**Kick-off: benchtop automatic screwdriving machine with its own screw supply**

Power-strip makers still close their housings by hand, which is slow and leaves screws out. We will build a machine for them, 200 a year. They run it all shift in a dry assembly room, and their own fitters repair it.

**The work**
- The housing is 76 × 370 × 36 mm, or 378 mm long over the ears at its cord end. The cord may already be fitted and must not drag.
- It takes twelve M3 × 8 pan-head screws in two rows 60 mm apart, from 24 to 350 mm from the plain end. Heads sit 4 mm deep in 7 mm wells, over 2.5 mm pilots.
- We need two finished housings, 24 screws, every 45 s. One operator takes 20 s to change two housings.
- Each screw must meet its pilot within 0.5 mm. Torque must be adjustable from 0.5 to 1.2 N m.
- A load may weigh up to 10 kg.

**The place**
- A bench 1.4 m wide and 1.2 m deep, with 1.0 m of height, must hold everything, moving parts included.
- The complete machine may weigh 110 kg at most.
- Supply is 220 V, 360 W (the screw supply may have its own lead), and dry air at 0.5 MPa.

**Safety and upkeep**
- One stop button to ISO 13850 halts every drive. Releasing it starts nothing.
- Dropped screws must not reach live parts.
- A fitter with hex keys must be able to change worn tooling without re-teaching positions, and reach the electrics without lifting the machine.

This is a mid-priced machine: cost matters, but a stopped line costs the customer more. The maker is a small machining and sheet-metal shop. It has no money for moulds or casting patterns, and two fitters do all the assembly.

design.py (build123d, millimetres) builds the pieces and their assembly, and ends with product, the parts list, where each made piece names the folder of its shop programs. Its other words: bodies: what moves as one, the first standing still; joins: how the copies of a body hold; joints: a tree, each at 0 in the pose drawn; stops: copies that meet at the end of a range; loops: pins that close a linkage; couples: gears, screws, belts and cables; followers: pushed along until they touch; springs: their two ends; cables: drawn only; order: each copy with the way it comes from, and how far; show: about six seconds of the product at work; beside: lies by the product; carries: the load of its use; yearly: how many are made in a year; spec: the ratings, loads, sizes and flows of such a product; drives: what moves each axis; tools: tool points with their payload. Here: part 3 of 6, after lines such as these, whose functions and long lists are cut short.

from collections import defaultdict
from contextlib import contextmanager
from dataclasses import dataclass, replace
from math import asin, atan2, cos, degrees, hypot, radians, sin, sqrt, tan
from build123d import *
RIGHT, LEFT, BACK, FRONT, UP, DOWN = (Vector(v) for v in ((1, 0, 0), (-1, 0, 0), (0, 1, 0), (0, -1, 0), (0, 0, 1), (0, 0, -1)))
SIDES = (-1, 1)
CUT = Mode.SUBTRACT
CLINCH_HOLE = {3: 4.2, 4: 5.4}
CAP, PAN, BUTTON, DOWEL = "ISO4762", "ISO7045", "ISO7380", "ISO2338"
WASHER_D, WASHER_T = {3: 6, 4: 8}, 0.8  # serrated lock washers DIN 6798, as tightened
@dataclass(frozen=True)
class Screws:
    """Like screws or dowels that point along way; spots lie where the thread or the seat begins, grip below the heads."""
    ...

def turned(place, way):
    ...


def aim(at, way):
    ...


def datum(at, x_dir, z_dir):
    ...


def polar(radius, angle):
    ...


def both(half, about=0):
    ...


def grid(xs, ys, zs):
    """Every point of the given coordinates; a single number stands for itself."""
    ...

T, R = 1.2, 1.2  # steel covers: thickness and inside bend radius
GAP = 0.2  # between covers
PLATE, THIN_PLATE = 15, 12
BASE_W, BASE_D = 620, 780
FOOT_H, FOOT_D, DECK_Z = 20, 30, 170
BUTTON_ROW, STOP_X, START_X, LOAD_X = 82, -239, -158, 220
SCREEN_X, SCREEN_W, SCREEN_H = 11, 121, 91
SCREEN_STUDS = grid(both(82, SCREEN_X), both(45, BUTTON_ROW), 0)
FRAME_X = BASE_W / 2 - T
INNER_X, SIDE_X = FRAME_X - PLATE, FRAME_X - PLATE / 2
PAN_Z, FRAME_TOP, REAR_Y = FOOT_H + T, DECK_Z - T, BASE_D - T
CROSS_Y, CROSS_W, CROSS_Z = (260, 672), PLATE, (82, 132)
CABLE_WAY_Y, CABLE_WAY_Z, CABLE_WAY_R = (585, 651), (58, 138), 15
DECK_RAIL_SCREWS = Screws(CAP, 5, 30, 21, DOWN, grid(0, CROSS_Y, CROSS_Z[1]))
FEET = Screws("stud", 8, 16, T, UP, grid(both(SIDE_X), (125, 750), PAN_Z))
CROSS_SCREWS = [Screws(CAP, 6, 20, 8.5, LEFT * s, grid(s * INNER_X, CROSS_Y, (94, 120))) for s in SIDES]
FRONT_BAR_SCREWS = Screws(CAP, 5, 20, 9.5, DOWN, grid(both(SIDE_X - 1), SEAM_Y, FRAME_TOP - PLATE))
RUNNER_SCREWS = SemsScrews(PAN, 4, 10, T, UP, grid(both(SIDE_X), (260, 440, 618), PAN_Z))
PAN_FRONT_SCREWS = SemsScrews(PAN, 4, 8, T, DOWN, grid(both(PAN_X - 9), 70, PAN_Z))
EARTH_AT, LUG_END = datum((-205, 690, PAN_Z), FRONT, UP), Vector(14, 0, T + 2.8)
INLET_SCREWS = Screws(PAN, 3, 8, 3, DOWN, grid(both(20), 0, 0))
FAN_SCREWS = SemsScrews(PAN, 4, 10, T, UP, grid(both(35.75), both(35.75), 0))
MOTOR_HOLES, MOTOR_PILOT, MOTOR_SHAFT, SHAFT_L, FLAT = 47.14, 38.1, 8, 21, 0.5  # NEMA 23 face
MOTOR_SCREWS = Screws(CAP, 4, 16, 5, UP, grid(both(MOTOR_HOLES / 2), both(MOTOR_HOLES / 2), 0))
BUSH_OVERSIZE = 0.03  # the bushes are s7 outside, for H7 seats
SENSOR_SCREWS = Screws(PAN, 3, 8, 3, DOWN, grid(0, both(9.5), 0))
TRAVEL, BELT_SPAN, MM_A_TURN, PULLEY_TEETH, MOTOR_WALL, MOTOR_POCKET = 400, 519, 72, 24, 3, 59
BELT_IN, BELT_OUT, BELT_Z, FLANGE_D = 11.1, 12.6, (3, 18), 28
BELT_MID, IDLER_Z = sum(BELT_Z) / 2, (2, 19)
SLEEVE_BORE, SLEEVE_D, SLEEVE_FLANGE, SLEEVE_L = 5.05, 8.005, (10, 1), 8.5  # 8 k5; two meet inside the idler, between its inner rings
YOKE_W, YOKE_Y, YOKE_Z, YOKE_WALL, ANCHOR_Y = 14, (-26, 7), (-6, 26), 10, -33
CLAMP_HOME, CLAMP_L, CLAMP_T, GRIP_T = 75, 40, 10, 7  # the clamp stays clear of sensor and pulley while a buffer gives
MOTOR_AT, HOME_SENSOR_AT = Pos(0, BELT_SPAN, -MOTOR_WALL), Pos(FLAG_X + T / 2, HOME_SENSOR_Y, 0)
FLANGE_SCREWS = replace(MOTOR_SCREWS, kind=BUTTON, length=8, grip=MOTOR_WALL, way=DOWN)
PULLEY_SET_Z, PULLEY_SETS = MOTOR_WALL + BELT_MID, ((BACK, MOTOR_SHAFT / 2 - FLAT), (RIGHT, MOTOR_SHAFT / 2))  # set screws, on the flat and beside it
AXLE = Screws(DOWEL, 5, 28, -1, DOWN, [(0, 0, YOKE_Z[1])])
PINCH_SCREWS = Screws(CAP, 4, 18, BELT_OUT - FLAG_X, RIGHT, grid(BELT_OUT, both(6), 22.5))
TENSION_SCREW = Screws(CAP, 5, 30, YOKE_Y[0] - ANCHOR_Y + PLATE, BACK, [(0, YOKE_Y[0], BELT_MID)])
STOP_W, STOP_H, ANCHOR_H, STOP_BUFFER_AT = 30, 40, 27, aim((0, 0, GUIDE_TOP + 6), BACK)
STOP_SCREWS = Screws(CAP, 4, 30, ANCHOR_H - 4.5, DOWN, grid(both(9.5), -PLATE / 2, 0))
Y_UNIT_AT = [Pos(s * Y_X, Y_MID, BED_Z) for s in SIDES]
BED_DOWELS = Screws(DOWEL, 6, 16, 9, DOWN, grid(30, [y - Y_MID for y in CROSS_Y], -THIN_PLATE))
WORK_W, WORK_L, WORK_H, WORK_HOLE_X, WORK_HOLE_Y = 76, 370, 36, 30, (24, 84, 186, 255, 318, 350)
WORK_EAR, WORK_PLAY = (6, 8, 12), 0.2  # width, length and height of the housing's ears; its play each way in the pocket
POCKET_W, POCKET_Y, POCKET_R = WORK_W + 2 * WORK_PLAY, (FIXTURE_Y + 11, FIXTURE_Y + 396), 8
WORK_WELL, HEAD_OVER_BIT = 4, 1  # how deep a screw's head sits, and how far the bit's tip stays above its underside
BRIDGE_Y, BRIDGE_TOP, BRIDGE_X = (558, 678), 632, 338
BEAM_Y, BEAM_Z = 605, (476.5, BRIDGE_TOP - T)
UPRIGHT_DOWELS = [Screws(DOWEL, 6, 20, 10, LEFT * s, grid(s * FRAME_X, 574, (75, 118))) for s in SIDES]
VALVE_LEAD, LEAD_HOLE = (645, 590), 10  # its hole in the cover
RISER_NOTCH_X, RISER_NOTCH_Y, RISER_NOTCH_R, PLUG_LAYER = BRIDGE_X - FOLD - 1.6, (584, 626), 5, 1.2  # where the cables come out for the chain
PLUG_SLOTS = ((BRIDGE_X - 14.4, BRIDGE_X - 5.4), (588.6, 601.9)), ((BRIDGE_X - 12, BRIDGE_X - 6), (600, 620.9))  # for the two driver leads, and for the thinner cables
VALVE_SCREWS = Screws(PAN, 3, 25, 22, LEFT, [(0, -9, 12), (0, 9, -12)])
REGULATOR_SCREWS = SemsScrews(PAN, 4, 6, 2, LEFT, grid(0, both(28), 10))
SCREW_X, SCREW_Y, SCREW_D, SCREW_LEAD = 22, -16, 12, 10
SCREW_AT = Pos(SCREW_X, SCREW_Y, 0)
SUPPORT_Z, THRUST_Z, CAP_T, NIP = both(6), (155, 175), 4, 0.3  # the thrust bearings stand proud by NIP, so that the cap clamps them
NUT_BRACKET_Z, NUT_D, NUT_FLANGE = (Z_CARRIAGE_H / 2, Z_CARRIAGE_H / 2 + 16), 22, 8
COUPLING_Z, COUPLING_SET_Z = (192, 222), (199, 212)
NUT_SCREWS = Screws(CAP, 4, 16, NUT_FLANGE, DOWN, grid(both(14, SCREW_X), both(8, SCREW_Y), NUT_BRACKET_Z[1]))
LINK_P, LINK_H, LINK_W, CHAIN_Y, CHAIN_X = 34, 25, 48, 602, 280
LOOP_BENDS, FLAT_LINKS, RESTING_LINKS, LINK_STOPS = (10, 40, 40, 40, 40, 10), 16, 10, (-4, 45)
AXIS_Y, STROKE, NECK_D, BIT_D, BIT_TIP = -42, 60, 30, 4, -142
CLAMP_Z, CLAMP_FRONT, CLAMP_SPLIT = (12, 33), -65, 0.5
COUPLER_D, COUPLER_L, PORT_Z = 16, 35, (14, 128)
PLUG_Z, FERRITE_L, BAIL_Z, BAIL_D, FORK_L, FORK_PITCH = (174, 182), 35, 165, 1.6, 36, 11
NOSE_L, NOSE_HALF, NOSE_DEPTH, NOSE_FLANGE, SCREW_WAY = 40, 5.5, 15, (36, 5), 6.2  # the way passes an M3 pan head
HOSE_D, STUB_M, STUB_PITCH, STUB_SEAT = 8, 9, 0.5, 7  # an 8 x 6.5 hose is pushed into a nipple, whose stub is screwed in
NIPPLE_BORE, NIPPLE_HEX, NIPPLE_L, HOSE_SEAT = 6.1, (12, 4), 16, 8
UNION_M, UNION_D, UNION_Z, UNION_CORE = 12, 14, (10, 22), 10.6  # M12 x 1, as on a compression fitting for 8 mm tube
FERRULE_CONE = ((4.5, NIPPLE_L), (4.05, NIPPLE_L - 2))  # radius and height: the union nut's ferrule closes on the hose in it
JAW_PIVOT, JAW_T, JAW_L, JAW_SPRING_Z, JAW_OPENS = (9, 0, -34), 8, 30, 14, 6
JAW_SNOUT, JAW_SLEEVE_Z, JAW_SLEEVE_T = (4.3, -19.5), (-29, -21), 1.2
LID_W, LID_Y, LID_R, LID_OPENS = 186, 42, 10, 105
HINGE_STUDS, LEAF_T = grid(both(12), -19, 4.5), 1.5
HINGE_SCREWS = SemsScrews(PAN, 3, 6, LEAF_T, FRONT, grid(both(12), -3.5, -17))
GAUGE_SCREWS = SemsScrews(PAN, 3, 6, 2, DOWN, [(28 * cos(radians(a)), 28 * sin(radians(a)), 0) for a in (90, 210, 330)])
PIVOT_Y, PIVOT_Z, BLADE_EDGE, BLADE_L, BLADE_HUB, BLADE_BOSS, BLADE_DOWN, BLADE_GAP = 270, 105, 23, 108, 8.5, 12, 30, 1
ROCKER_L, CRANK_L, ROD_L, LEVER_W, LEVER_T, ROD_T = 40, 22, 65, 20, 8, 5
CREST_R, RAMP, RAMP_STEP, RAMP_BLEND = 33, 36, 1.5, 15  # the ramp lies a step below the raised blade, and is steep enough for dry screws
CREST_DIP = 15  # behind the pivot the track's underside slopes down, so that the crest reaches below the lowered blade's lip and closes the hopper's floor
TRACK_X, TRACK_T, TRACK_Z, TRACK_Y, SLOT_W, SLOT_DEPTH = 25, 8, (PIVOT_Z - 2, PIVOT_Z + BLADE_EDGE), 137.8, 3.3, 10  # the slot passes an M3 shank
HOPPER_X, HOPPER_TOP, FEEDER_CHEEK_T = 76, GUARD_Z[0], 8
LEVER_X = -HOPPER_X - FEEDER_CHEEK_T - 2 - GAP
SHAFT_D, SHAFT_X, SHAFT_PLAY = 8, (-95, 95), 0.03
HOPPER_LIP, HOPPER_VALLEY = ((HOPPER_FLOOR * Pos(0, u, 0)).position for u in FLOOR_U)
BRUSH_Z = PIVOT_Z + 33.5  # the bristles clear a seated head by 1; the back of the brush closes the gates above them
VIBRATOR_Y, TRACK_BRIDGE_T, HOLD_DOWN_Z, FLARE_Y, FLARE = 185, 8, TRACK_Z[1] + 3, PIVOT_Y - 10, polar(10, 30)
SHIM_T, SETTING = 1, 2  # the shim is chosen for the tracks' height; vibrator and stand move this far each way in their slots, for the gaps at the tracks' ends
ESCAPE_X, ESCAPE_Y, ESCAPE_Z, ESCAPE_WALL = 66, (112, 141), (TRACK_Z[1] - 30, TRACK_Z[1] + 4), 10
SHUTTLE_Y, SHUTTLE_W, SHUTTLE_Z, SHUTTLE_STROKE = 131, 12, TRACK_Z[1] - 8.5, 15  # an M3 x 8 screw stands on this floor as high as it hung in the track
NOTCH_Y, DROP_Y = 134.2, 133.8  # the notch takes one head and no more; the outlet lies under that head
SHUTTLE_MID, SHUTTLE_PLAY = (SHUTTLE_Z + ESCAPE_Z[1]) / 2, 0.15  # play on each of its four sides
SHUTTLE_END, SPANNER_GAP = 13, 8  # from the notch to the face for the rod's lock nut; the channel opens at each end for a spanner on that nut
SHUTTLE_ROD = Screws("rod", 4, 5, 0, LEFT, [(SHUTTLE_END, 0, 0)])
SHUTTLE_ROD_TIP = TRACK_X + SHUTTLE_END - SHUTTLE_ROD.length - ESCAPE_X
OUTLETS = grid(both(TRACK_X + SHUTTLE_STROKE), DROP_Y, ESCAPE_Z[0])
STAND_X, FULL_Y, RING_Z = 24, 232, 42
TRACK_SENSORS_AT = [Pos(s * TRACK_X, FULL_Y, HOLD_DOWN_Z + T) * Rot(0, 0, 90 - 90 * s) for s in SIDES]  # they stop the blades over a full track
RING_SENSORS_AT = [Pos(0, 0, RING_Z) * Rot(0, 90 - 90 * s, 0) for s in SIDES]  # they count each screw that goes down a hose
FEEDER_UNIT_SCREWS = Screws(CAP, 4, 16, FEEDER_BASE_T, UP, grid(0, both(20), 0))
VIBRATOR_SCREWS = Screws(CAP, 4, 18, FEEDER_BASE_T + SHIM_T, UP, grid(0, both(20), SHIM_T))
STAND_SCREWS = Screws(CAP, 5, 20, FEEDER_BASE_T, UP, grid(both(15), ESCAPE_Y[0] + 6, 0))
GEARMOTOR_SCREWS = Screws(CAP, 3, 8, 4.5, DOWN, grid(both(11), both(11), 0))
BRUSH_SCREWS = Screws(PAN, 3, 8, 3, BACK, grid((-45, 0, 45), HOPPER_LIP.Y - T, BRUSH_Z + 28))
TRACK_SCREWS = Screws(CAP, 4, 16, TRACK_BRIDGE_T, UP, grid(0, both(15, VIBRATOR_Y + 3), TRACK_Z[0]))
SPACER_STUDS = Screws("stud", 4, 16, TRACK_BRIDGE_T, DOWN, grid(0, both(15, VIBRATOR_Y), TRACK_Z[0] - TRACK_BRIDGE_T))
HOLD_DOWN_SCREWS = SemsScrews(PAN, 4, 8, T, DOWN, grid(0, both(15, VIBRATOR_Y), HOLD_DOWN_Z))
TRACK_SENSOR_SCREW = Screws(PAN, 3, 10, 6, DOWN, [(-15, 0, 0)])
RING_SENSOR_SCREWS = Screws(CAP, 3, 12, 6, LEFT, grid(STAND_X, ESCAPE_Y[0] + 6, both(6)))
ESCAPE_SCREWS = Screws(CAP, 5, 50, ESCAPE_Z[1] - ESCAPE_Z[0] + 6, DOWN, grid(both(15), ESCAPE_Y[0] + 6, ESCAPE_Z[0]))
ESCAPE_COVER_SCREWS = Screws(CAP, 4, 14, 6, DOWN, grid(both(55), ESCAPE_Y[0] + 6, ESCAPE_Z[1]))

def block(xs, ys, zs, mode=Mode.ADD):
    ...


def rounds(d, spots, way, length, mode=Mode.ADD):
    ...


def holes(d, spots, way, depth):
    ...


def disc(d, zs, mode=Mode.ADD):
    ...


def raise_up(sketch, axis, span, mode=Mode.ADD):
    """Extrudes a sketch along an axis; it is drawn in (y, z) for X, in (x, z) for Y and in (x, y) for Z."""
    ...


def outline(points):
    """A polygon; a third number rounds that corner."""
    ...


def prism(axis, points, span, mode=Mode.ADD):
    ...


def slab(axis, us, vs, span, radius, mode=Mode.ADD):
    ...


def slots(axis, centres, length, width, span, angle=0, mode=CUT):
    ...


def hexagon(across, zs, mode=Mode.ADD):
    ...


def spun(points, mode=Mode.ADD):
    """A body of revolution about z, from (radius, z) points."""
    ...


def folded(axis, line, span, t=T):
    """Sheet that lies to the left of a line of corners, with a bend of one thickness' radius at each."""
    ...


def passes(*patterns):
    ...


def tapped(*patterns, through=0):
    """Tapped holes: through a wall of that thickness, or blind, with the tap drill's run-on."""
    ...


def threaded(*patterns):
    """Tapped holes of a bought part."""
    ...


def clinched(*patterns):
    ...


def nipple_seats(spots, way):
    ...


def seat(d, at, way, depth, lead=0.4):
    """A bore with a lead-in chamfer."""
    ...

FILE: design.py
def lever(length, shaft):
    with BuildPart() as part:
        slab("X", (-length - 8, LEVER_W / 2), both(LEVER_W / 2), (LEVER_X - LEVER_T, LEVER_X), 6)
        holes(shaft + 0.02, [(LEVER_X, 0, 0)], LEFT, LEVER_T)
        holes(5, [(LEVER_X, -length, 0)], LEFT, LEVER_T)
        holes(4, [(LEVER_X - LEVER_T / 2, 0, 0)], DOWN, LEVER_W / 2)
    return part.part


def make_rocker():
    return lever(ROCKER_L, SHAFT_D)


def make_crank():
    return lever(CRANK_L, 6)


def make_connecting_rod():
    with BuildPart() as part:
        x = LEVER_X - LEVER_T - GAP
        slots("X", [(-ROD_L / 2, 0)], ROD_L + 16, 16, (x - ROD_T, x), mode=Mode.ADD)
        holes(6.1, grid(x, (0, -ROD_L), 0), LEFT, ROD_T)
    return part.part


def make_track():
    with BuildPart() as part:
        (low, top), step, under, neck = TRACK_Z, SHUTTLE_Z + 1, PIVOT_Z + BLADE_HUB + BLADE_GAP, PIVOT_Y - BLADE_BOSS - 6
        foot = PIVOT_Y + (BLADE_EDGE * cos(radians(RAMP)) - BLADE_EDGE + RAMP_STEP) / sin(radians(RAMP))
        run, rise = polar(2 * CREST_R, RAMP)
        arch, dip = under - PIVOT_Z, radians(CREST_DIP)
        beak = (PIVOT_Y + CREST_R, PIVOT_Z + arch / cos(dip) - CREST_R * tan(dip))
        with BuildSketch() as side:
            add(outline([(TRACK_Y, top), (TRACK_Y, step), (ESCAPE_Y[1] + 3.5, step, 3.2), (ESCAPE_Y[1] + 3.5, low), (neck, low), (neck, under, 3.2),
                         (PIVOT_Y + arch * tan(dip / 2), under, arch), beak, (foot + run, top + rise), (foot, top, RAMP_BLEND)]))
            with BuildSketch(mode=CUT):  # the crest, round the blade's pivot
                with Locations((PIVOT_Y, PIVOT_Z)):
                    Rectangle(2 * CREST_R, 2 * CREST_R, align=Align.MIN)
                    Circle(CREST_R, mode=CUT)
            fillet(side.vertices().sort_by_distance((*beak, 0))[0], 3)
        raise_up(side.sketch, "X", both(TRACK_T / 2))
        block(both(SLOT_W / 2), (TRACK_Y, PIVOT_Y + CREST_R), (top - SLOT_DEPTH, PIVOT_Z + CREST_R), CUT)
        tapped(TRACK_SCREWS)
    return part.part


def make_vibrator_shim():
    with BuildPart() as part:
        slab("Z", both(18), both(27), (0, SHIM_T), 2)
        passes(VIBRATOR_SCREWS)
    return part.part


def make_track_bridge():
    with BuildPart() as part:
        slab("Z", both(TRACK_X + 8), (VIBRATOR_Y - 23, VIBRATOR_Y + 27), (TRACK_Z[0] - TRACK_BRIDGE_T, TRACK_Z[0]), 3)
        passes(SPACER_STUDS, *[TRACK_SCREWS.moved(Pos(s * TRACK_X, 0, 0)) for s in SIDES])
    return part.part


def make_hold_down_plate():
    with BuildPart() as part:
        folded("X", [(ESCAPE_Y[1] + 1, HOLD_DOWN_Z), (FLARE_Y, HOLD_DOWN_Z), (FLARE_Y + FLARE[0], HOLD_DOWN_Z + FLARE[1])], both(TRACK_X + 8))
        passes(HOLD_DOWN_SCREWS)
        holes(7, [p.position for p in TRACK_SENSORS_AT], DOWN, T)
        clinched(*[TRACK_SENSOR_SCREW.moved(p) for p in TRACK_SENSORS_AT])
    return part.part


def make_escapement_stand():
    with BuildPart() as part:
        block(both(STAND_X), (ESCAPE_Y[0], ESCAPE_Y[0] + THIN_PLATE), (0, ESCAPE_Z[0]))
        tapped(STAND_SCREWS, ESCAPE_SCREWS, *[RING_SENSOR_SCREWS.moved(p) for p in RING_SENSORS_AT])
    return part.part


def make_escapement_body():
    with BuildPart() as part:
        channel = (SHUTTLE_Z, ESCAPE_Z[1])
        block(both(ESCAPE_X), ESCAPE_Y, ESCAPE_Z)
        slab("Z", both(ESCAPE_X - ESCAPE_WALL), both(SHUTTLE_W / 2, SHUTTLE_Y), channel, 3.2, CUT)
        for s in SIDES:
            block(both(TRACK_T / 2 + 0.5, s * TRACK_X), (SHUTTLE_Y, ESCAPE_Y[1]), channel, CUT)
            slab("Z", (s * (ESCAPE_X - ESCAPE_WALL - SPANNER_GAP), s * (ESCAPE_X - ESCAPE_WALL)), (SHUTTLE_Y - SPANNER_GAP, ESCAPE_Y[1] + SPANNER_GAP), channel, 3.2, CUT)
            holes(8, [(s * ESCAPE_X, SHUTTLE_Y, SHUTTLE_MID)], LEFT * s, ESCAPE_WALL)  # M8 x 1 cylinder nose
        holes(SCREW_WAY, OUTLETS, UP, SHUTTLE_Z - ESCAPE_Z[0])
        nipple_seats(OUTLETS, UP)
        passes(ESCAPE_SCREWS)
        tapped(ESCAPE_COVER_SCREWS)
    return part.part


def make_escapement_cover():
    with BuildPart() as part:
        block(both(ESCAPE_X), ESCAPE_Y, (ESCAPE_Z[1], ESCAPE_Z[1] + 6))
        passes(ESCAPE_SCREWS, ESCAPE_COVER_SCREWS)
        holes(5, [(x, y, ESCAPE_Z[1]) for x, y, _ in OUTLETS], UP, 6)  # blow ports
    return part.part


def make_shuttle():
    with BuildPart() as part:
        zs = both((ESCAPE_Z[1] - SHUTTLE_Z) / 2 - SHUTTLE_PLAY)
        slab("Z", (3 - TRACK_X, SHUTTLE_END), both(SHUTTLE_W / 2 - SHUTTLE_PLAY), zs, 2)
        slots("Z", [(0, NOTCH_Y - SHUTTLE_Y + 5)], SCREW_WAY + 10, SCREW_WAY, zs, 90)
        tapped(SHUTTLE_ROD)
    return part.part


# ---- Bought parts, to their catalogue sizes
def make_screw(kind, m, length, cross=True):
    with BuildPart() as part:
        shank = [(0, -length), (0.39 * m, -length), (m / 2, 0.11 * m - length), (m / 2, 0)]
        if kind == CAP:
            r, h = {3: 2.75, 4: 3.5, 5: 4.25, 6: 5, 8: 6.5}[m], m
            spun([*shank, (r, 0), (r, 0.9 * h), (0.9 * r, h), (0, h)])
        else:
            r, h = {(PAN, 3): (2.8, 2.4), (PAN, 4): (4, 3.1), (BUTTON, 4): (3.8, 2.2)}[kind, m]
            spun([*shank, (r, 0), (r, 0.4 * h), (0.85 * r, 0.75 * h), (0.55 * r, h), (0, h)])
        if kind == PAN and cross:
            block(both(0.5 * r), both(0.12 * m), (0.4 * h, h), CUT)
            block(both(0.12 * m), both(0.5 * r), (0.4 * h, h), CUT)
        else:
            hexagon(0.8 * m if kind == CAP else m / 2 + 0.5, (0.45 * h, h), CUT)
    return part.part


def make_sems_screw(kind, m, length):  # the washer's teeth are left off
    with BuildPart() as part:
        r = WASHER_D[m] / 2
        spun([(0, 0), (r, 0), (r, WASHER_T / 2), (r - WASHER_T, WASHER_T), (0, WASHER_T)])
        with Locations((0, 0, WASHER_T)):
            add(make_screw(kind, m, length, cross=False))  # hex sockets, so that covers and drawer open with hex keys
    return part.part


def make_set_screw(length):
    with BuildPart() as part:
        spun([(0, -length), (1.55, -length), (2, 0.45 - length), (2, 0), (0, 0)])
        hexagon(2, (-2, 0), CUT)
    return part.part


def make_nut(m, across, height):
    with BuildPart() as part:
        hexagon(across, (0, height))
        disc(m, (0, height), CUT)
    return part.part


def make_ring(bore, outside, height):
    with BuildPart() as part:
        spun([(bore / 2, 0), (outside / 2, 0), (outside / 2, height), (bore / 2, height)])
    return part.part


def make_pin(d, length):
    with BuildPart() as part:
        disc(d, (0, length))
        chamfer(part.edges().filter_by(GeomType.CIRCLE), min(d / 12, 1))
    return part.part


def make_clinch_nut(m):
    with BuildPart() as part:
        r, h = {3: (3.15, 1.5), 4: (3.95, 2)}[m]
        spun([(m / 2, -0.9), (CLINCH_HOLE[m] / 2, -0.9), (CLINCH_HOLE[m] / 2, 0), (r, 0), (r, h), (m / 2, h)])
    return part.part


def make_rubber_mount(d, height, stud):
    """A foot or buffer that stands on z = 0, its stud pointing down."""
    with BuildPart() as part:
        spun([(0, -stud.length), (stud.m / 2, -stud.length), (stud.m / 2, 0), (d / 2, 0), (d / 2 - 1, height, 1.5), (0, height)])
    return part.part


def make_shoulder_screw():
    with BuildPart() as part:
        top = ROD_T + 2 * GAP
        spun([(0, -8), (2.5, -8), (2.5, 0), (3, 0), (3, top), (5, top), (5, top + 4.5), (0, top + 4.5)])
        hexagon(3, (top + 2, top + 4.5), CUT)
    return part.part


def make_flanged_bush():
    with BuildPart() as part:
        r = (12 + BUSH_OVERSIZE) / 2
        spun([(4.01, -FEEDER_CHEEK_T), (r, -FEEDER_CHEEK_T), (r, 0), (8, 0), (8, 2), (4.01, 2)])
    return part.part


def make_sleeve_bush(bore, outside, length, flange):
    """Its flange lies on z = 0."""
    with BuildPart() as part:
        r, (across, t) = (outside + BUSH_OVERSIZE) / 2, flange
        spun([(bore / 2, t - length), (r - 0.3, t - length), (r, t - length + 0.3), (r, 0), (across / 2, 0), (across / 2, t), (bore / 2, t)])
    return part.part


def make_union_nut():  # it tightens on the nipple's end, so the ferrule can't crush the thin hose; nut and ferrule drawn as one
    with BuildPart() as part:
        (low, high), r, outside, (mouth, throat) = UNION_Z, UNION_M / 2, UNION_D / 2, FERRULE_CONE
        spun([(r, low), (outside, low), (outside, high - 2), (outside - 2, high), (HOSE_D / 2, high), (HOSE_D / 2, throat[1]), throat, mouth, (r, NIPPLE_L)])
        with PolarLocations(outside + 0.1, 24):  # knurled for tightening by hand
            disc(0.8, (low, high - 2), CUT)
    return part.part


def make_jaw_sleeve():  # drawn as stretched over the jaws
    with BuildPart() as part:
        x, y = JAW_SNOUT[0], JAW_T / 2
        slab("Z", both(x + JAW_SLEEVE_T), both(y + JAW_SLEEVE_T), JAW_SLEEVE_Z, 2)
        fillet(part.edges().group_by(Axis.Z)[0], 0.8)
        block(both(x), both(y), JAW_SLEEVE_Z, CUT)
    return part.part


def make_ferrite():
    with BuildPart() as part:
        bands = [(r, z + step) for z in (8, 17, 26) for r, step in ((9, 0), (8.4, 0), (8.4, 1), (9, 1))]
        spun([(3.05, 0), (8, 0), (9, 1), *bands, (9, FERRITE_L - 1), (8, FERRITE_L), (3.05, FERRITE_L)])
        for z in (10.5, 19.5):  # catches
            block((8, 10), both(2.5), (z, z + 5))
    return part.part


def make_track_sensor():
    with BuildPart() as part:
        slab("Z", (-21, 6), both(5), (0, TRACK_SENSOR_SCREW.grip), 1)
        passes(TRACK_SENSOR_SCREW)
    return part.part


def make_ring_sensor():
    with BuildPart() as part:
        x, y, _ = OUTLETS[1]
        block((STAND_X, STAND_X + RING_SENSOR_SCREWS.grip), (ESCAPE_Y[0], y), both(10))
        slab("Z", (STAND_X, x + 14), both(10, y), both(10), 2)
        holes(10, [(x, y, -10)], UP, 20)
        passes(RING_SENSOR_SCREWS)
    return part.part


def make_shaft_collar():
    with BuildPart() as part:
        spun([(SHAFT_D / 2, 0), (9, 0), (9, LEVER_T), (SHAFT_D / 2, LEVER_T)])
        holes(4, [(0, 0, LEVER_T / 2)], RIGHT, 9)
    return part.part


def make_spacer():
    with BuildPart() as part:
        height = HOLD_DOWN_Z - TRACK_Z[0]
        hexagon(7, (0, height))
        disc(4, (-SPACER_STUDS.length, 0))
        disc(4, (height - 9, height), CUT)
    return part.part


def rail_section(guide, play):
    w, h = guide["w"] / 2 + play, guide["h"]
    half = [(w, 0), (w, 0.5 * h + play), (w - 0.1 * h, 0.6 * h + play), (w - 0.1 * h, 0.7 * h - play), (w, 0.8 * h - play), (w, h + play)]
    return half + [(-x, z) for x, z in half[::-1]]


def make_rail(guide, span, screws):
    with BuildPart() as part:
        prism("Y", rail_section(guide, 0), span)
        passes(screws)
        holes(guide["sink"][0], screws.heads, UP, guide["sink"][1])
    return part.part


def make_guide_block(guide, screws):
    with BuildPart() as part:
        (w, length), top = guide["block"], guide["top"]
        block(both(w / 2), both(0.36 * length), (0.3 * guide["h"], top))
        block(both(w / 2 - 0.5), both(length / 2), (0.3 * guide["h"], top - 0.5))  # end caps with wipers
        prism("Y", rail_section(guide, 0.04), both(length / 2), CUT)
        threaded(screws)
    return part.part


def make_motor(frame, length, flange_hole):
    with BuildPart() as part:
        half, notch = frame / 2, MOTOR_HOLES / 2 - 4.5
        slab("Z", both(half), both(half), (-MOTOR_SCREWS.grip, 0), 5)
        for us, vs in ((both(half), both(notch)), (both(notch), both(half))):
            slab("Z", us, vs, (-76, -MOTOR_SCREWS.grip), 1.5)
            slab("Z", us, vs, (-length, -76.5), 3)  # encoder, and the brake of Z
        disc(2 * notch, (-77, -76))
        disc(MOTOR_PILOT, (0, 1.6))
        disc(32.4, (-62.1, -11.9), CUT)
        disc(MOTOR_SHAFT + 0.08, (-72, 1.6), CUT)
        holes(flange_hole, MOTOR_SCREWS.spots, DOWN, MOTOR_SCREWS.grip)
    return part.part


def make_rotor():
    with BuildPart() as part:
        disc(MOTOR_SHAFT, (-70, SHAFT_L))
        disc(32, (-62, -12))
        block(both(4), (MOTOR_SHAFT / 2 - FLAT, 4), (5, SHAFT_L), CUT)
    return part.part


def make_pulley():
    with BuildPart() as part:
        low, high, rim = BELT_Z[0] + MOTOR_WALL - 1, BELT_Z[1] + MOTOR_WALL + 1, FLANGE_D / 2
        spun([(4, low - 1), (rim, low - 1), (rim, low), (BELT_IN, low), (BELT_IN, high), (rim, high), (rim, high + 1), (4, high + 1)])
        with PolarLocations(BELT_IN - 0.3, PULLEY_TEETH):
            disc(1.9, (low, high), CUT)
        for way, _ in PULLEY_SETS:
            holes(4, [(0, 0, PULLEY_SET_Z)], way, BELT_IN + 1)
    return part.part


def make_belt():  # cut from the roll, its ends meeting under the grip plate; drawn as a loop without teeth
    with BuildPart() as part:
        for radius, mode in ((BELT_OUT, Mode.ADD), (BELT_IN, CUT)):
            slots("Z", [(0, BELT_SPAN / 2)], BELT_SPAN + 2 * radius, 2 * radius, BELT_Z, 90, mode)
    return part.part


def make_grip_plate():
    with BuildPart() as part:
        block((BELT_IN - GRIP_T, BELT_IN), both(CLAMP_L / 2), (IDLER_Z[0], 27.5))
        block((BELT_IN, BELT_OUT), both(CLAMP_L / 2), (25.5, 27.5))
        holes(1.9, grid(BELT_IN - 0.3, range(-18, 19, 3), IDLER_Z[0]), UP, IDLER_Z[1] - IDLER_Z[0])
        passes(PINCH_SCREWS)
    return part.part


def make_home_sensor():
    with BuildPart() as part:
        block(both(6.7), both(13), (0, 3))
        block(both(6.7), both(3.5), (3, 16))
        block(both(2.5), both(3.5), (6.5, 16), CUT)
        passes(SENSOR_SCREWS)
    return part.part


def make_ball_screw():  # journals 8 k5; the ball track is drawn as rings
    with BuildPart() as part:
        r, low, high = SCREW_D / 2, SUPPORT_Z[1] + 2, THRUST_Z[1] - 14
        track = [(r - dip, z + step) for z in range(low + 4, high - 10, 5) for dip, step in ((0, 0), (0.8, 1.2), (0, 2.4))]
        spun([(0, 0), (3.7, 0), (4, 0.5), (4, SUPPORT_Z[1]), (5, SUPPORT_Z[1]), (5, low), (r, low), *track, (r, high), (4, high), (4, 187), (3, 187), (3, 205), (0, 205)])
        block(both(3), (-3, FLAT - 3), (COUPLING_Z[0], 205), CUT)
    return part.part


def make_ball_nut():
    with BuildPart() as part:
        top = NUT_BRACKET_Z[1]
        disc(42, (top, top + NUT_FLANGE))
        block(both(21), both(15), (top, top + NUT_FLANGE), Mode.INTERSECT)
        disc(NUT_D, (top - 27, top))
        disc(SCREW_D + 0.08, (top - 27, top + NUT_FLANGE), CUT)
        passes(NUT_SCREWS.moved(SCREW_AT.inverse()))
    return part.part


def make_bearing_locknut():
    with BuildPart() as part:
        disc(12, (0, 4.5))
        hexagon(14, (4.5, 10))
        disc(8, (0, 10), CUT)
    return part.part


def make_coupling():
    with BuildPart() as part:
        low, high = COUPLING_Z
        spun([(3, low), (12.5, low), (12.5, low + 11), (11, low + 11), (11, low + 16), (12.5, low + 16), (12.5, high), (4, high), (4, low + 14), (3, low + 14)])
        holes(4, grid(0, 0, COUPLING_SET_Z), FRONT, 13)
    return part.part


def make_chain_link(end=None):
    """end: the screws that hold an end link down by its floor."""
    with BuildPart() as part:
        half, side = LINK_H / 2, LINK_W / 2
        back, belly = (half * tan(radians(abs(stop) / 2)) for stop in LINK_STOPS)  # the shoulders of two links meet at these bends
        for s in SIDES:
            outer, inner = (s * side, s * (side - 2.8)), (s * (side - 3), s * (side - 6))
            for ys, eye, bite in ((outer, 0, LINK_P), (inner, LINK_P, 0)):
                with BuildSketch(Plane.XY, mode=Mode.PRIVATE) as cheek:
                    Polygon((0, 0), (belly, -half), (LINK_P - belly, -half), (LINK_P, 0), (LINK_P - back, half), (back, half), align=None)
                    with Locations((eye, 0)):
                        Circle(9)
                    with Locations((bite, 0)):
                        Circle(9.2, mode=CUT)
                raise_up(cheek.sketch, "Y", ys)
            block((10, LINK_P - 10), (s * side, s * (side - 6)), both(half))
            rounds(8, [(LINK_P, s * (side - 3), 0)], BACK * s, 3)
            holes(8.2, [(0, s * side, 0)], FRONT * s, 2.8)
        if end:
            block((6, 27), both(side - 6), (end.way.Z * (half - 2), end.way.Z * half))
            passes(end)
        for s in () if end else SIDES:
            block((belly + 1, LINK_P - belly - 1), both(side - 6), (s * (half - 2), s * half))
    return part.part


# The electric screwdriver, about its axis
def make_driver_shell():
    with BuildPart() as part:
        with BuildSketch(Plane.XZ):
            with BuildLine():
                Spline((17, CLAMP_Z[1]), (17.2, 70), (18.9, 106), (19.3, 133), (17.8, 156), (15.8, 166))
                Polyline((15.8, 166), (14, 166.5), (12.5, 174), (0, 174), (0, CLAMP_Z[1]), (17, CLAMP_Z[1]))
            make_face()
        revolve(axis=Axis.Z)
        slab("Y", both(6.5), (66, 134), (-21, -15), 4, CUT)
        prism("X", [(-18.2, 134), (-15.3, 166), (-21, 166), (-21, 134)], both(10), CUT)  # flat above the lever
        for s in SIDES:
            holes(BAIL_D, [(s * 10, 0, BAIL_Z)], RIGHT * s, 8)
    return part.part


def make_driver_bail():
    with BuildPart() as part:
        half = [(10, 0, BAIL_Z), (20, 0, BAIL_Z), (13, -24, BAIL_Z - 30)]
        with BuildLine() as path:
            FilletPolyline(*half, *[(-x, y, z) for x, y, z in half[::-1]], radius=2.5)
        with BuildSketch(Plane(half[0], z_dir=RIGHT)):
            Circle(BAIL_D / 2)
        sweep(path=path.line)
    return part.part


def make_driver_lever():
    with BuildPart() as part:
        slab("Y", both(6.5), (66, 134), (-20.5, -15), 4)
    return part.part


def make_driver_clutch_case():
    with BuildPart() as part:
        r = NECK_D / 2
        spun([(4.04, -24), (11, -24), (r, -19), (r, CLAMP_Z[1]), (0, CLAMP_Z[1]), (0, 20.1), (10.2, 20.1), (10.2, -0.1), (4.04, -0.1)])
    return part.part


def make_driver_torque_nut():
    with BuildPart() as part:
        spun([(4.04, -52), (9.5, -52), (11, -50), (11, -24), (4.04, -24)])
        with PolarLocations(11.6, 12):
            disc(2.4, (-52, -28), CUT)
    return part.part


def make_driver_spindle():
    with BuildPart() as part:
        spun([(BIT_D / 2, -59), (6, -59), (6.8, -58), (6.8, -52.2), (4, -52.2), (4, 0), (10, 0), (10, 20), (0, 20), (0, -40), (BIT_D / 2, -40)])
    return part.part


def make_driver_bit():
    with BuildPart() as part:
        spun([(0, BIT_TIP), (0.6, BIT_TIP), (BIT_D / 2, BIT_TIP + 3), (BIT_D / 2, -40), (0, -40)])
        with PolarLocations(1.8, 4, 45):
            disc(1.6, (BIT_TIP, BIT_TIP + 2.5), CUT)
    return part.part


# Air cylinders, about the shoulder of their nose
def make_slide_cylinder():
    with BuildPart() as part:
        spun([(3.04, -16), (8, -16), (8, 0), (10, 0), (10, 26), (9.5, 26), (9.5, 118), (10, 118), (10, 138), (8, 138), (8, 158), (7, 159), (0, 159),
              (0, 110), (8, 110), (8, 100 - STROKE), (3.04, 100 - STROKE)])
        for z in PORT_Z:
            holes(10, [(0, -9, z)], FRONT, 2)
            holes(5, [(0, -9, z)], BACK, 5)
    return part.part


def make_slide_piston():
    with BuildPart() as part:
        spun([(0, -34), (3, -34), (3, 100), (7.96, 100), (7.96, 110), (0, 110)])
    return part.part


def make_shuttle_cylinder():
    with BuildPart() as part:
        spun([(2.04, -8), (4, -8), (4, 0), (7, 0), (7, 46), (0, 46), (0, 18 + SHUTTLE_STROKE), (5, 18 + SHUTTLE_STROKE), (5, 12), (2.04, 12)])
        rounds(8, grid(0, -6, (6, 40)), FRONT, 12)  # push-in ports
    return part.part


def make_shuttle_piston():
    with BuildPart() as part:
        spun([(0, SHUTTLE_ROD_TIP), (2, SHUTTLE_ROD_TIP), (2, 12), (4.96, 12), (4.96, 18), (0, 18)])
    return part.part


def make_throttle():
    with BuildPart() as part:
        spun([(0, -4), (2.5, -4), (2.5, 0), (4.5, 0), (4.5, 5), (5.5, 5), (5.5, 15), (4.5, 15), (4.5, 18), (2, 18), (2, 20), (4, 20), (4, 25), (0, 25)])
        rounds(9.5, [(0, 0, 10)], BACK, 19)
    return part.part


G_EIGHTH, G_PITCH = 9.73, 0.907  # pipe thread G1/8


def make_push_fitting(m, stud):
    with BuildPart() as part:
        disc(m, (-stud, 0))
        hexagon(12 if m == G_EIGHTH else 10, (0, 6))
        spun([(0, 6), (5, 6), (5, 13), (6.5, 13), (6.5, 16), (0, 16)])
        disc(3, (-stud, 16), CUT)
    return part.part


def make_y_fitting():
    with BuildPart() as part:
        disc(12, (0, 18))
        slots("Z", [(0, 0)], FORK_PITCH + 10, 10, (14, 22), mode=Mode.ADD)
        rounds(10, grid(both(FORK_PITCH / 2), 0, 22), UP, FORK_L - 22)
        disc(6, (0, 12), CUT)
        holes(4, grid(both(FORK_PITCH / 2), 0, FORK_L), DOWN, 12)
    return part.part


def make_silencer():
    with BuildPart() as part:
        disc(G_EIGHTH, (-5, 0))
        hexagon(13, (0, 4))
        spun([(0, 4), (5.5, 4), (3.5, 16), (0, 16)])
    return part.part


VALVE_PORTS = Screws("fitting", G_EIGHTH, 5, 0, BACK, grid(11, -17.5, (-18, 0, 18))), Screws("fitting", G_EIGHTH, 5, 0, FRONT, grid(11, 17.5, both(9)))
REGULATOR_PORTS = [Screws("fitting", G_EIGHTH, 5, 0, FRONT * s, [(37, s * 20, 2)]) for s in SIDES]


def make_solenoid_valve():
    with BuildPart() as part:
        block((0, 22), both(17.5), (-30, 27))
        block((1, 21), both(14), (27, 40))
        slab("Z", (0, 24), both(15), (40, 80), 3)
        block((2, 22), (15, 24), (48, 76))  # plug
        passes(VALVE_SCREWS)
        for ports in VALVE_PORTS:
            holes(ports.m, ports.spots, ports.way, 6)
    return part.part


def make_regulator():
    with BuildPart() as part:
        block((0, 2), both(34), (0, 26))
        block((2, 57), both(20), (24, 26))
        slab("Z", (17, 57), both(20), (-12, 24), 6)
        with Locations((37, 0, 0)):
            spun([(0, -20), (13, -20), (15, -12), (15, 40), (14, 40), (13, 65, 2), (0, 65)])
        rounds(12, [(57, 0, 0)], RIGHT, 6)
        passes(REGULATOR_SCREWS)
        for ports in REGULATOR_PORTS:
            holes(ports.m, ports.spots, ports.way, 6)
    return part.part


def make_gauge_case():
    with BuildPart() as part:
        spun([(0, 0), (21, 0, 4), (21, 28), (19, 28), (19, 25), (0, 25)])
    return part.part


def make_gauge_dial():
    with BuildPart() as part:
        disc(38, (0, 1))
        with PolarLocations(15.5, 11, -45, 297):
            block(both(2), both(0.3), (0.7, 1), CUT)
        prism("Z", [(-12, -11), (5, 3.5), (3.5, 5)], (1, 1.6))
    return part.part


def make_panel_gauge():
    with BuildPart() as part:
        spun([(0, -22), (21, -22), (21, 0), (32, 0), (32, 2), (23, 2), (22, 8), (19, 8), (19, 4), (0, 4)])
        passes(GAUGE_SCREWS)
    return part.part


def make_panel_part(thread, depth, head):
    """A round part whose threaded barrel goes through a panel at z = 0; head is its outline in front."""
    with BuildPart() as part:
        spun([(0, -depth), (thread / 2 - 1, -depth), (thread / 2 - 1, -10), (thread / 2, -10), (thread / 2, 0), *head])
    return part.part


def make_stop_button():
    return make_panel_part(22, 42, [(14.5, 0), (14.5, 9), (10, 9), (10, 18), (20, 19), (20, 28, 3), (0, 31)])


def make_start_button():
    return make_panel_part(22, 36, [(14.5, 0), (14, 9), (0, 9)])


def make_buzzer():
    rings = [(r - step, z) for r in (10, 6.5, 3) for step, z in ((0, 15), (0, 14), (1.5, 14), (1.5, 15))]  # sound slots
    return make_panel_part(22, 36, [(14.5, 0), (14.5, 15, 2), *rings, (0, 15)])


def make_signal_socket():
    return make_panel_part(16, 14, [(9.5, 0), (9.5, 2), (8, 2), (8, 7), (0, 7)])


def make_air_inlet():
    return make_panel_part(16, 22, [(10, 0), (10, 5), (7, 5), (7, 14), (0, 14)])


def make_signal_plug():
    with BuildPart() as part:
        spun([(0, 7), (9, 7), (9, 14), (7.5, 14), (7.5, 28), (5.5, 33), (5.5, 40), (0, 40)])
        block(both(8), both(3), (33, 39))  # cord grip
    return part.part


def make_speed_dial():
    with BuildPart() as part:
        add(make_panel_part(22, 30, [(21, 0), (21, 1.5), (14, 1.5), (13, 6), (10, 7), (9, 20, 1), (0, 20)]))
        with PolarLocations(18, 11, -60, 330):
            block(both(2), both(0.35), (1.2, 1.5), CUT)
    return part.part


def make_load_button():
    with BuildPart() as part:
        add(make_panel_part(16, 28, [(0, 0)]))
        slab("Z", both(9.5), both(9.5), (0, 6), 1)
    return part.part


def make_load_lens():
    with BuildPart() as part:
        slab("Z", both(7.5), both(7.5), (6, 9), 1)
    return part.part


def make_needle_valve():
    with BuildPart() as part:
        block(both(9), both(9), (-24, -T))
        spun([(0, -T), (6, -T), (6, 8), (4.5, 8), (4.5, 12), (2, 12), (2, 20), (5, 20), (5, 28), (0, 28)])
    return part.part


def make_panel_regulator():
    with BuildPart() as part:
        slab("Z", both(20), both(20), (-46, -T), 5)
        spun([(0, -T), (16.5, -T), (16.5, 10), (14.5, 10), (13.5, 36, 2), (0, 36)])
    return part.part


def make_counter():
    with BuildPart() as part:
        slab("Z", both(24), both(12), (0, 5), 1.5)
        block((-13, 17), both(5), (4, 5), CUT)
        slab("Z", (-21.5, -16), (-7, 1), (5, 6.2), 1)  # reset key
        block(both(22.3), both(10.9), (-45, 0))
        for s in SIDES:  # spring catches
            prism("Y", [(s * 22.3, -T - 0.1), (s * 23, -T - 0.1), (s * 22.3, -10)], both(4))
            block((s * 20, s * 21.3), both(5), (-24, -0.5), CUT)
            for y in both(4.5):
                block((s * 20, s * 22.3), both(0.5, y), (-24, -0.5), CUT)
            block((s * 20, s * 22.3), both(5), (-1.2, -0.5), CUT)
    return part.part


def make_counter_display():
    with BuildPart() as part:
        block((-13, 17), both(5), (4, 4.5))
    return part.part


def make_touchscreen():
    with BuildPart() as part:
        block(both(SCREEN_W / 2 + 1.5, SCREEN_X), both(SCREEN_H / 2 + 1.5, BUTTON_ROW), (-T, 0))
        block(both(88, SCREEN_X), both(52, BUTTON_ROW), (-T - 3, -T))
        slab("Z", both(74, SCREEN_X), both(55, BUTTON_ROW), (-38, -T), 4)
        holes(4.5, SCREEN_STUDS, DOWN, 5)
    return part.part


def make_mains_inlet():
    with BuildPart() as part:
        slab("Z", both(24), both(28), (0, 3), 5)
        slab("Z", both(13.7), both(23.7), (-38, 0), 2.5)
        prism("Z", [(-12, -20), (12, -20), (12, -8), (8, -4), (-8, -4), (-12, -8)], (-14, 3), CUT)  # IEC 60320 C14
        for x, y in ((-7, -14), (0, -10), (7, -14)):
            block(both(1, x), both(2, y), (-14, -1))
        prism("X", [(9, 3), (21, 3), (21, 7)], both(9))  # switch
        passes(INLET_SCREWS)
    return part.part


def make_cable_grommet():  # drawn as squeezed into its hole
    with BuildPart() as part:
        (front, back), (low, high), face = CABLE_WAY_Y, CABLE_WAY_Z, FRAME_X + PLATE
        for grown, xs, mode in ((0, (INNER_X, face), Mode.ADD), (2.5, (face, face + 1.5), Mode.ADD), (-2, (INNER_X, face + 1.5), CUT)):
            slab("X", (front - grown, back + grown), (low - grown, high + grown), xs, CABLE_WAY_R + grown, mode)
    return part.part


def make_lead_grommet():
    with BuildPart() as part:
        r = LEAD_HOLE / 2
        spun([(3, -T - 1.5), (r + 1.5, -T - 1.5), (r + 1.5, -T), (r, -T), (r, 0), (r + 1.5, 0), (r + 1.5, 1.5), (3, 1.5)])
    return part.part


def make_cable_plug():  # glued to the cover's sheet, which its outer layers lap; it keeps dropped screws from the wiring
    with BuildPart() as part:
        (front, back), low, high = RISER_NOTCH_Y, BEAM_Z[1], BRIDGE_TOP
        span = (low - PLUG_LAYER, high + PLUG_LAYER)
        for grown, zs in ((1.5, (span[0], low)), (0, (low, high)), (1.5, (high, span[1]))):
            slab("Z", (FRAME_X - 20, RISER_NOTCH_X + grown), (front - grown, back + grown), zs, RISER_NOTCH_R + grown)
        for xs, ys in PLUG_SLOTS:
            slab("Z", xs, ys, span, 2, CUT)
        block((0, BRIDGE_X - 10), both(0.2, 611), span, CUT)  # the slit through which it is laid round the cables
        block((0, BASE_W / 2 + GAP), BRIDGE_Y, both(10, high), CUT)
    return part.part


def make_earth_lug():
    with BuildPart() as part:
        disc(8, (0, WASHER_T))
        block((0, 8), both(2), (0, WASHER_T))
        rounds(4.4, [(6.5, 0, 2)], RIGHT, LUG_END.X - 6.5)
        holes(3, [(6.5, 0, 2)], RIGHT, LUG_END.X)
        disc(4.3, (0, WASHER_T), CUT)
    return part.part


def make_fan():  # frame and rotor drawn as one
    with BuildPart() as part:
        slab("Z", both(40), both(40), (0, 25), 4)
        disc(76, (0, 25), CUT)
        disc(32, (0, 23))
        block(both(39), both(2), (0, 3))
        block(both(2), both(39), (0, 3))
        with PolarLocations(0, 7):
            prism("X", [(-9, 6), (-7, 6), (9, 21), (7, 21)], (12, 36))
        threaded(FAN_SCREWS)
    return part.part


def make_boxed_unit(size, screws):
    """A boxed electrical unit with a terminal strip on each end of its top, screwed down through its ears or from below."""
    with BuildPart() as part:
        w, d, h = size
        block(both(w / 2), both(d / 2), (0, h - 4))
        for s in SIDES:
            block(both(w / 2 - 3), (s * (d / 2 - 2), s * (d / 2 - 12)), (h - 4, h))
        if screws.way == DOWN:
            block(both(max(abs(screws.spots[0][0]) + 5, 12)), both(max(abs(screws.spots[0][1]) + 5, 12)), (0, screws.grip))
            passes(screws)
        else:
            threaded(screws)
    return part.part


def make_vibrator():  # its top shakes by some tenths on the leaf springs; drawn rigid
    with BuildPart() as part:
        top = TRACK_Z[0] - TRACK_BRIDGE_T
        block(both(18), both(27), (SHIM_T, 35))
        block(both(18), both(25), (top - 16, top))
        for y in both(19):  # leaf springs
            prism("X", [(y - 5, 35), (y - 2, 35), (y + 5, top - 16), (y + 2, top - 16)], both(15))
        block(both(14), both(11), (35, 70))  # coil
        threaded(VIBRATOR_SCREWS, SPACER_STUDS.moved(Pos(0, -VIBRATOR_Y, 0)))
    return part.part


def make_valve_manifold():
    with BuildPart() as part:
        block(both(16), both(42), (0, 22))
        for y in range(-30, 31, 20):
            block(both(15), both(9, y), (22, 62))
        threaded(FEEDER_UNIT_SCREWS)
    return part.part


def make_gearmotor():
    with BuildPart() as part:
        spun([(0, -58), (17.5, -58), (17.5, -27), (18.5, -27), (18.5, 0), (6, 0), (6, 4), (3.04, 4), (3.04, -9.9), (10.2, -9.9), (10.2, -20.1), (0, -20.1)])
        threaded(GEARMOTOR_SCREWS)
    return part.part


def make_gearmotor_shaft():
    with BuildPart() as part:
        spun([(0, -20), (10, -20), (10, -10), (3, -10), (3, 18), (0, 18)])
        block(both(3), (3 - FLAT, 3), (6, 18), CUT)
    return part.part


def make_brush():
    with BuildPart() as part:
        face = HOPPER_LIP.Y - T
        block(both(52), (face - 3, face), (BRUSH_Z + 12, HOPPER_TOP - 1))
        for s in SIDES:
            block(both(8, s * TRACK_X), (face - 3, face - 0.5), (BRUSH_Z, BRUSH_Z + 12))
        passes(BRUSH_SCREWS)
    return part.part


def make_hinge_leaf():
    with BuildPart() as part:
        block(both(20), (-3.5, -2), (-24, -3.5))
        for xs in ((-20, -7.1), (7.1, 20)):
            block(xs, (-3.5, -2), (-3.5, 0))
            rounds(5.6, [(xs[0], 0, 0)], RIGHT, xs[1] - xs[0])
        rounds(3, [(-20, 0, 0)], RIGHT, 40)
        passes(HINGE_SCREWS)
    return part.part

def make_hinge_flap():
    with BuildPart() as part:
        top = HINGE_STUDS[0][2] - T
        block(both(20), (-26, -4), (top - LEAF_T, top))
        block(both(7), (-4, 0), (top - LEAF_T, top))
        rounds(5.6, [(-7, 0, 0)], RIGHT, 14)
        with Locations(Rot(LID_OPENS, 0, 0)):
            block(both(7), (-2, 0), (-5.5, 0))  # meets the fixed leaf when the lid stands open
        holes(3.08, [(-7, 0, 0)], RIGHT, 14)
        holes(3.4, HINGE_STUDS, DOWN, T + LEAF_T)
    return part.part


def make_workpiece():
    with BuildPart() as part:
        wide, long, high = WORK_EAR
        slab("Z", both(WORK_W / 2), (0, WORK_L), (0, WORK_H), POCKET_R)
        fillet(part.edges().filter_by(Plane.XY), 2.5)
        for s in SIDES:
            block((s * (WORK_W / 2 - wide), s * WORK_W / 2), (WORK_L - POCKET_R - 2, WORK_L + long), (WORK_H - high, WORK_H))
        prism("X", [(0, WORK_H - 7), (6, WORK_H - 3), (16, WORK_H), (0, WORK_H)], both(WORK_W / 2 - wide), CUT)  # the back falls away between its rims
        slots("Z", [(-29, y) for y in (127, WORK_HOLE_Y[3])], 14, 9, (WORK_H - 1, WORK_H))
        slab("Z", both(20), both(16, 326), (WORK_H - 0.5, WORK_H), 2, CUT)  # field for the rating
        holes(8, [(0, 200, WORK_H)], DOWN, 3)  # to hang it by
        wells = grid(both(WORK_HOLE_X), WORK_HOLE_Y, WORK_H)
        holes(7, wells, DOWN, WORK_WELL)
        for p in wells:
            seat(2.5, Vector(p) + DOWN * WORK_WELL, DOWN, 10, 0.6)
    return part.part


# ---- Layout: where each copy lies, what it moves with, and the order in which it goes in
# Set screws, shoulder screws, and the screws and nuts of the tables, the head and the feeder's tracks go in with medium threadlocker
places, bodies = defaultdict(list), defaultdict(list, frame=[])
joins, joints, stops, couples, loops, followers, springs, drives, tools, cables = ([] for _ in range(10))
order = [[]]
screw_sizes, sems_sizes = {}, {}


@contextmanager
def aside(name, way, travel=900):
    """What is fitted inside is built on the bench, and then goes in as one from that way."""
    order.append([])
    yield
    steps = order.pop()
    order[-1] += [{"group": name, "steps": steps}, {"put": ["@" + name], "from": way, "travel": travel}]


@dataclass(frozen=True)
class Unit:
    """A datum, and the body that the pieces drawn about it belong to."""

    place: Location = Pos()
    body: str = "frame"

    def at(self, place=Pos(), body=None):
        return Unit(self.place * place, body or self.body)

    def point(self, p=(0, 0, 0)):
        return (self.place * Pos(p)).position

    def way(self, way):
        return turned(self.place, Vector(way))

    def copy(self, piece, place=Pos()):
        places[piece].append(self.place * place)
        bodies[self.body].append(f"{piece}-{len(places[piece])}")
        return bodies[self.body][-1]

    def put(self, names, way, travel=900):
        order[-1].append({"put": list(names), "from": self.way(way), "travel": travel})
        return names

    def fit(self, piece, way, place=Pos(), travel=900):
        return self.put([self.copy(piece, place)], way, travel)[0]

    def along(self, piece, spots, way, travel=30):
        """Copies whose z axes point along way, and that come from there."""
        return self.put([self.copy(piece, aim(p, way)) for p in spots], way, travel)

    def screw(self, *patterns):
        for s in patterns:
            piece = {CAP: "Cap", PAN: "Pan", BUTTON: "Button"}[s.kind] + f" screw M{s.m}x{s.length}"
            if s.washer:
                piece += " with lock washer"
                sems_sizes[piece] = s
            else:
                screw_sizes[piece] = f"{s.kind} M{s.m}x{s.length}"
            names = self.along(piece, s.heads, -s.way, s.length + 2)
        return names

    def dowel(self, holder, *patterns):
        for s in patterns:
            pressed(holder, self.along(f"Dowel {s.m}x{s.length}", [Vector(p) + s.way * (s.length - s.grip) for p in s.spots], -s.way, s.length + 2))

    def hose_end(self):
        """The nipple, and the nut that grips the hose in it."""
        for piece in ("Hose nipple", "Union nut"):
            self.fit(piece, UP, travel=20)

    def clinch(self, sheet, *patterns):
        for s in patterns:
            pressed(sheet, self.along(f"Clinch nut M{s.m}", [Vector(p) + s.way * T for p in s.spots], s.way, 4))

    def panel(self, piece, thread, *trim):
        """A part that goes through a panel from the front, with its nut behind."""
        names = self.put([self.copy(p) for p in (piece, *trim)], UP, 60)
        self.along(f"Panel nut M{thread}", [(0, 0, -T)], DOWN, 45)
        return names[0]

    def joint(self, name, kind, on, axis, span=None, at=(0, 0, 0), **more):
        joints.append({"name": name, "type": kind, "on": on, "moves": self.body, "at": self.point(at), "axis": self.way(axis), **({"range": span} if span else {}), **more})


def pressed(holder, names, how="press"):
    joins.extend([name, holder, how] for name in names)


def ends(joint, span, *pairs):
    stops.extend({"joint": joint, "at": at, "between": pair} for at, pair in zip(span, pairs))


def bearing(size, outer, inner, place, way, travel=40):
    return outer.put([outer.copy(f"Bearing {size} outer ring", place), inner.copy(f"Bearing {size} inner ring", place)], way, travel)


def belt_drive(axis, drive, carrier, clamp_at):
    """Motor, idler, home sensor, belt and clamp of one axis, on the plate whose face is the drive's datum."""
    motor, idler = drive.at(MOTOR_AT), drive.at(body=f"{axis} idler")
    shaft, clamp = motor.at(body=f"{axis} motor"), drive.at(Pos(0, clamp_at, 0), carrier)
    with aside(f"{axis} motor with pulley", drive.way(DOWN), 60):
        case, rotor = motor.put([motor.copy("Axis motor"), shaft.copy("Axis motor rotor")], DOWN)
        pulley = shaft.fit("Pulley", UP, travel=30)
        for way, reach in PULLEY_SETS:
            shaft.along("Set screw M4x5", [UP * PULLEY_SET_Z + way * (reach + 5)], way, 8)
    motor.screw(FLANGE_SCREWS)
    with aside(f"{axis} tensioner", drive.way(UP), 60):
        yoke = drive.fit("Idler yoke", UP)
        with aside(f"{axis} idler wheel", drive.way(BACK), 60):
            wheel = idler.fit("Idler", UP)
            for n, (face, way) in enumerate(zip(IDLER_Z, (DOWN, UP)), 1):
                with aside(f"{axis} idler bearing {n}", drive.way(way), 40):  # the sleeve is pressed in while the inner ring lies on an anvil; then the outer ring is pressed home
                    outer, inner = bearing(688, idler, drive, aim((0, 0, face), -way), way)
                    pressed(drive.fit("Idler sleeve", way, aim(UP * face + way * SLEEVE_FLANGE[1], -way), 20), [inner])
                pressed(wheel, [outer])
        drive.dowel(yoke, AXLE)
    drive.fit("Thin nut M5", UP, datum((0, ANCHOR_Y, BELT_MID), RIGHT, BACK), 40)
    drive.screw(TENSION_SCREW)
    drive.fit("Home sensor", UP, HOME_SENSOR_AT, 40)
    drive.screw(SENSOR_SCREWS.moved(HOME_SENSOR_AT))
    belt = drive.copy("Belt")
    order[-1].append({"put": [belt], "in_place": "threaded"})
    jaw = clamp.fit("Belt clamp", UP, travel=40)
    clamp.fit("Grip plate", UP, travel=40)
    clamp.fit("Home flag", UP, travel=40)
    clamp.screw(PINCH_SCREWS)
    shaft.joint(f"{axis} motor", "hinge", drive.body, UP)
    idler.joint(f"{axis} idler", "hinge", drive.body, UP)
    couples.append({"follows": f"{axis} motor", "drive": axis, "ratio": 360 / MM_A_TURN, "between": [pulley, jaw], "belt": belt})
    couples.append({"follows": f"{axis} idler", "drive": f"{axis} motor", "between": [wheel, pulley], "belt": belt})
    drives.append({"joint": axis, "by": [case, rotor], "rated": 100, "peak": 170, "speed": 800})  # 1.2 and 2 N m on an 11.5 mm pitch radius


def lay_guide(name, rail, carrier, guide, screws, seats):
    """A rail with its blocks; these are pushed along it for the screws that they cover."""
    blocks = rail.put([rail.copy(f"{name} rail"), *[rail.at(body=carrier).copy(f"{name} block", Pos(0, y, 0)) for y in seats]], UP)[1:]
    reach, middle = guide["block"][1] / 2 + 5, sum(seats) / len(seats)
    covered = [p for p in screws.spots if min(abs(p[1] - y) for y in seats) < reach]
    rail.screw(replace(screws, spots=[p for p in screws.spots if p not in covered]))
    for spot in covered:
        rail.screw(replace(screws, spots=[spot]))
        shift = spot[1] + reach - min(seats) if spot[1] < middle else spot[1] - reach - max(seats)
        order[-1][-1]["aside"] = dict.fromkeys(blocks, rail.way(BACK) * shift)
    return blocks


def stop_block(unit):
    unit.fit("Stop block", UP, travel=40)
    unit.screw(STOP_SCREWS)
    return unit.fit("Short buffer", BACK, STOP_BUFFER_AT, 10)


def mains_inlet(unit):
    unit.fit("Mains inlet", UP, travel=60)
    unit.screw(INLET_SCREWS)


def earth_stud(unit, sheet):
    pressed(sheet, [unit.fit("Stud M4x10", DOWN, travel=15)])
    for k, piece in enumerate(("Lock washer M4", "Earth lug", "Nut M4")):
        unit.fit(piece, UP, Pos(0, 0, T + k * WASHER_T), 15)


def lay_base():
    base = Unit()
    left = base.fit("Left side plate", LEFT)
    bars = base.put([base.copy("Cross bar", Pos(0, y - CROSS_Y[0], 0)) for y in CROSS_Y], UP)
    right = base.fit("Right side plate", RIGHT)
    base.screw(*CROSS_SCREWS)
    for k, (plate, bar, hand) in enumerate(zip((left, right), bars, (Pos(0, 0, FOOT_H + PAN_Z) * Rot(0, 180, 0), Pos()))):
        base.dowel(plate, UPRIGHT_DOWELS[k])
        base.dowel(bar, *[BED_DOWELS.only(k).moved(p) for p in Y_UNIT_AT])
        with aside(f"runner {k + 1}", DOWN):
            base.clinch(base.fit("Pan runner", UP, hand), PAN_FRONT_SCREWS.only(k))
    base.screw(RUNNER_SCREWS)
    base.along("Foot", FEET.heads, DOWN)
    base.fit("Front bar", UP)
    base.screw(FRONT_BAR_SCREWS)
    base.fit("Deck rail", UP)
    base.screw(DECK_RAIL_SCREWS)
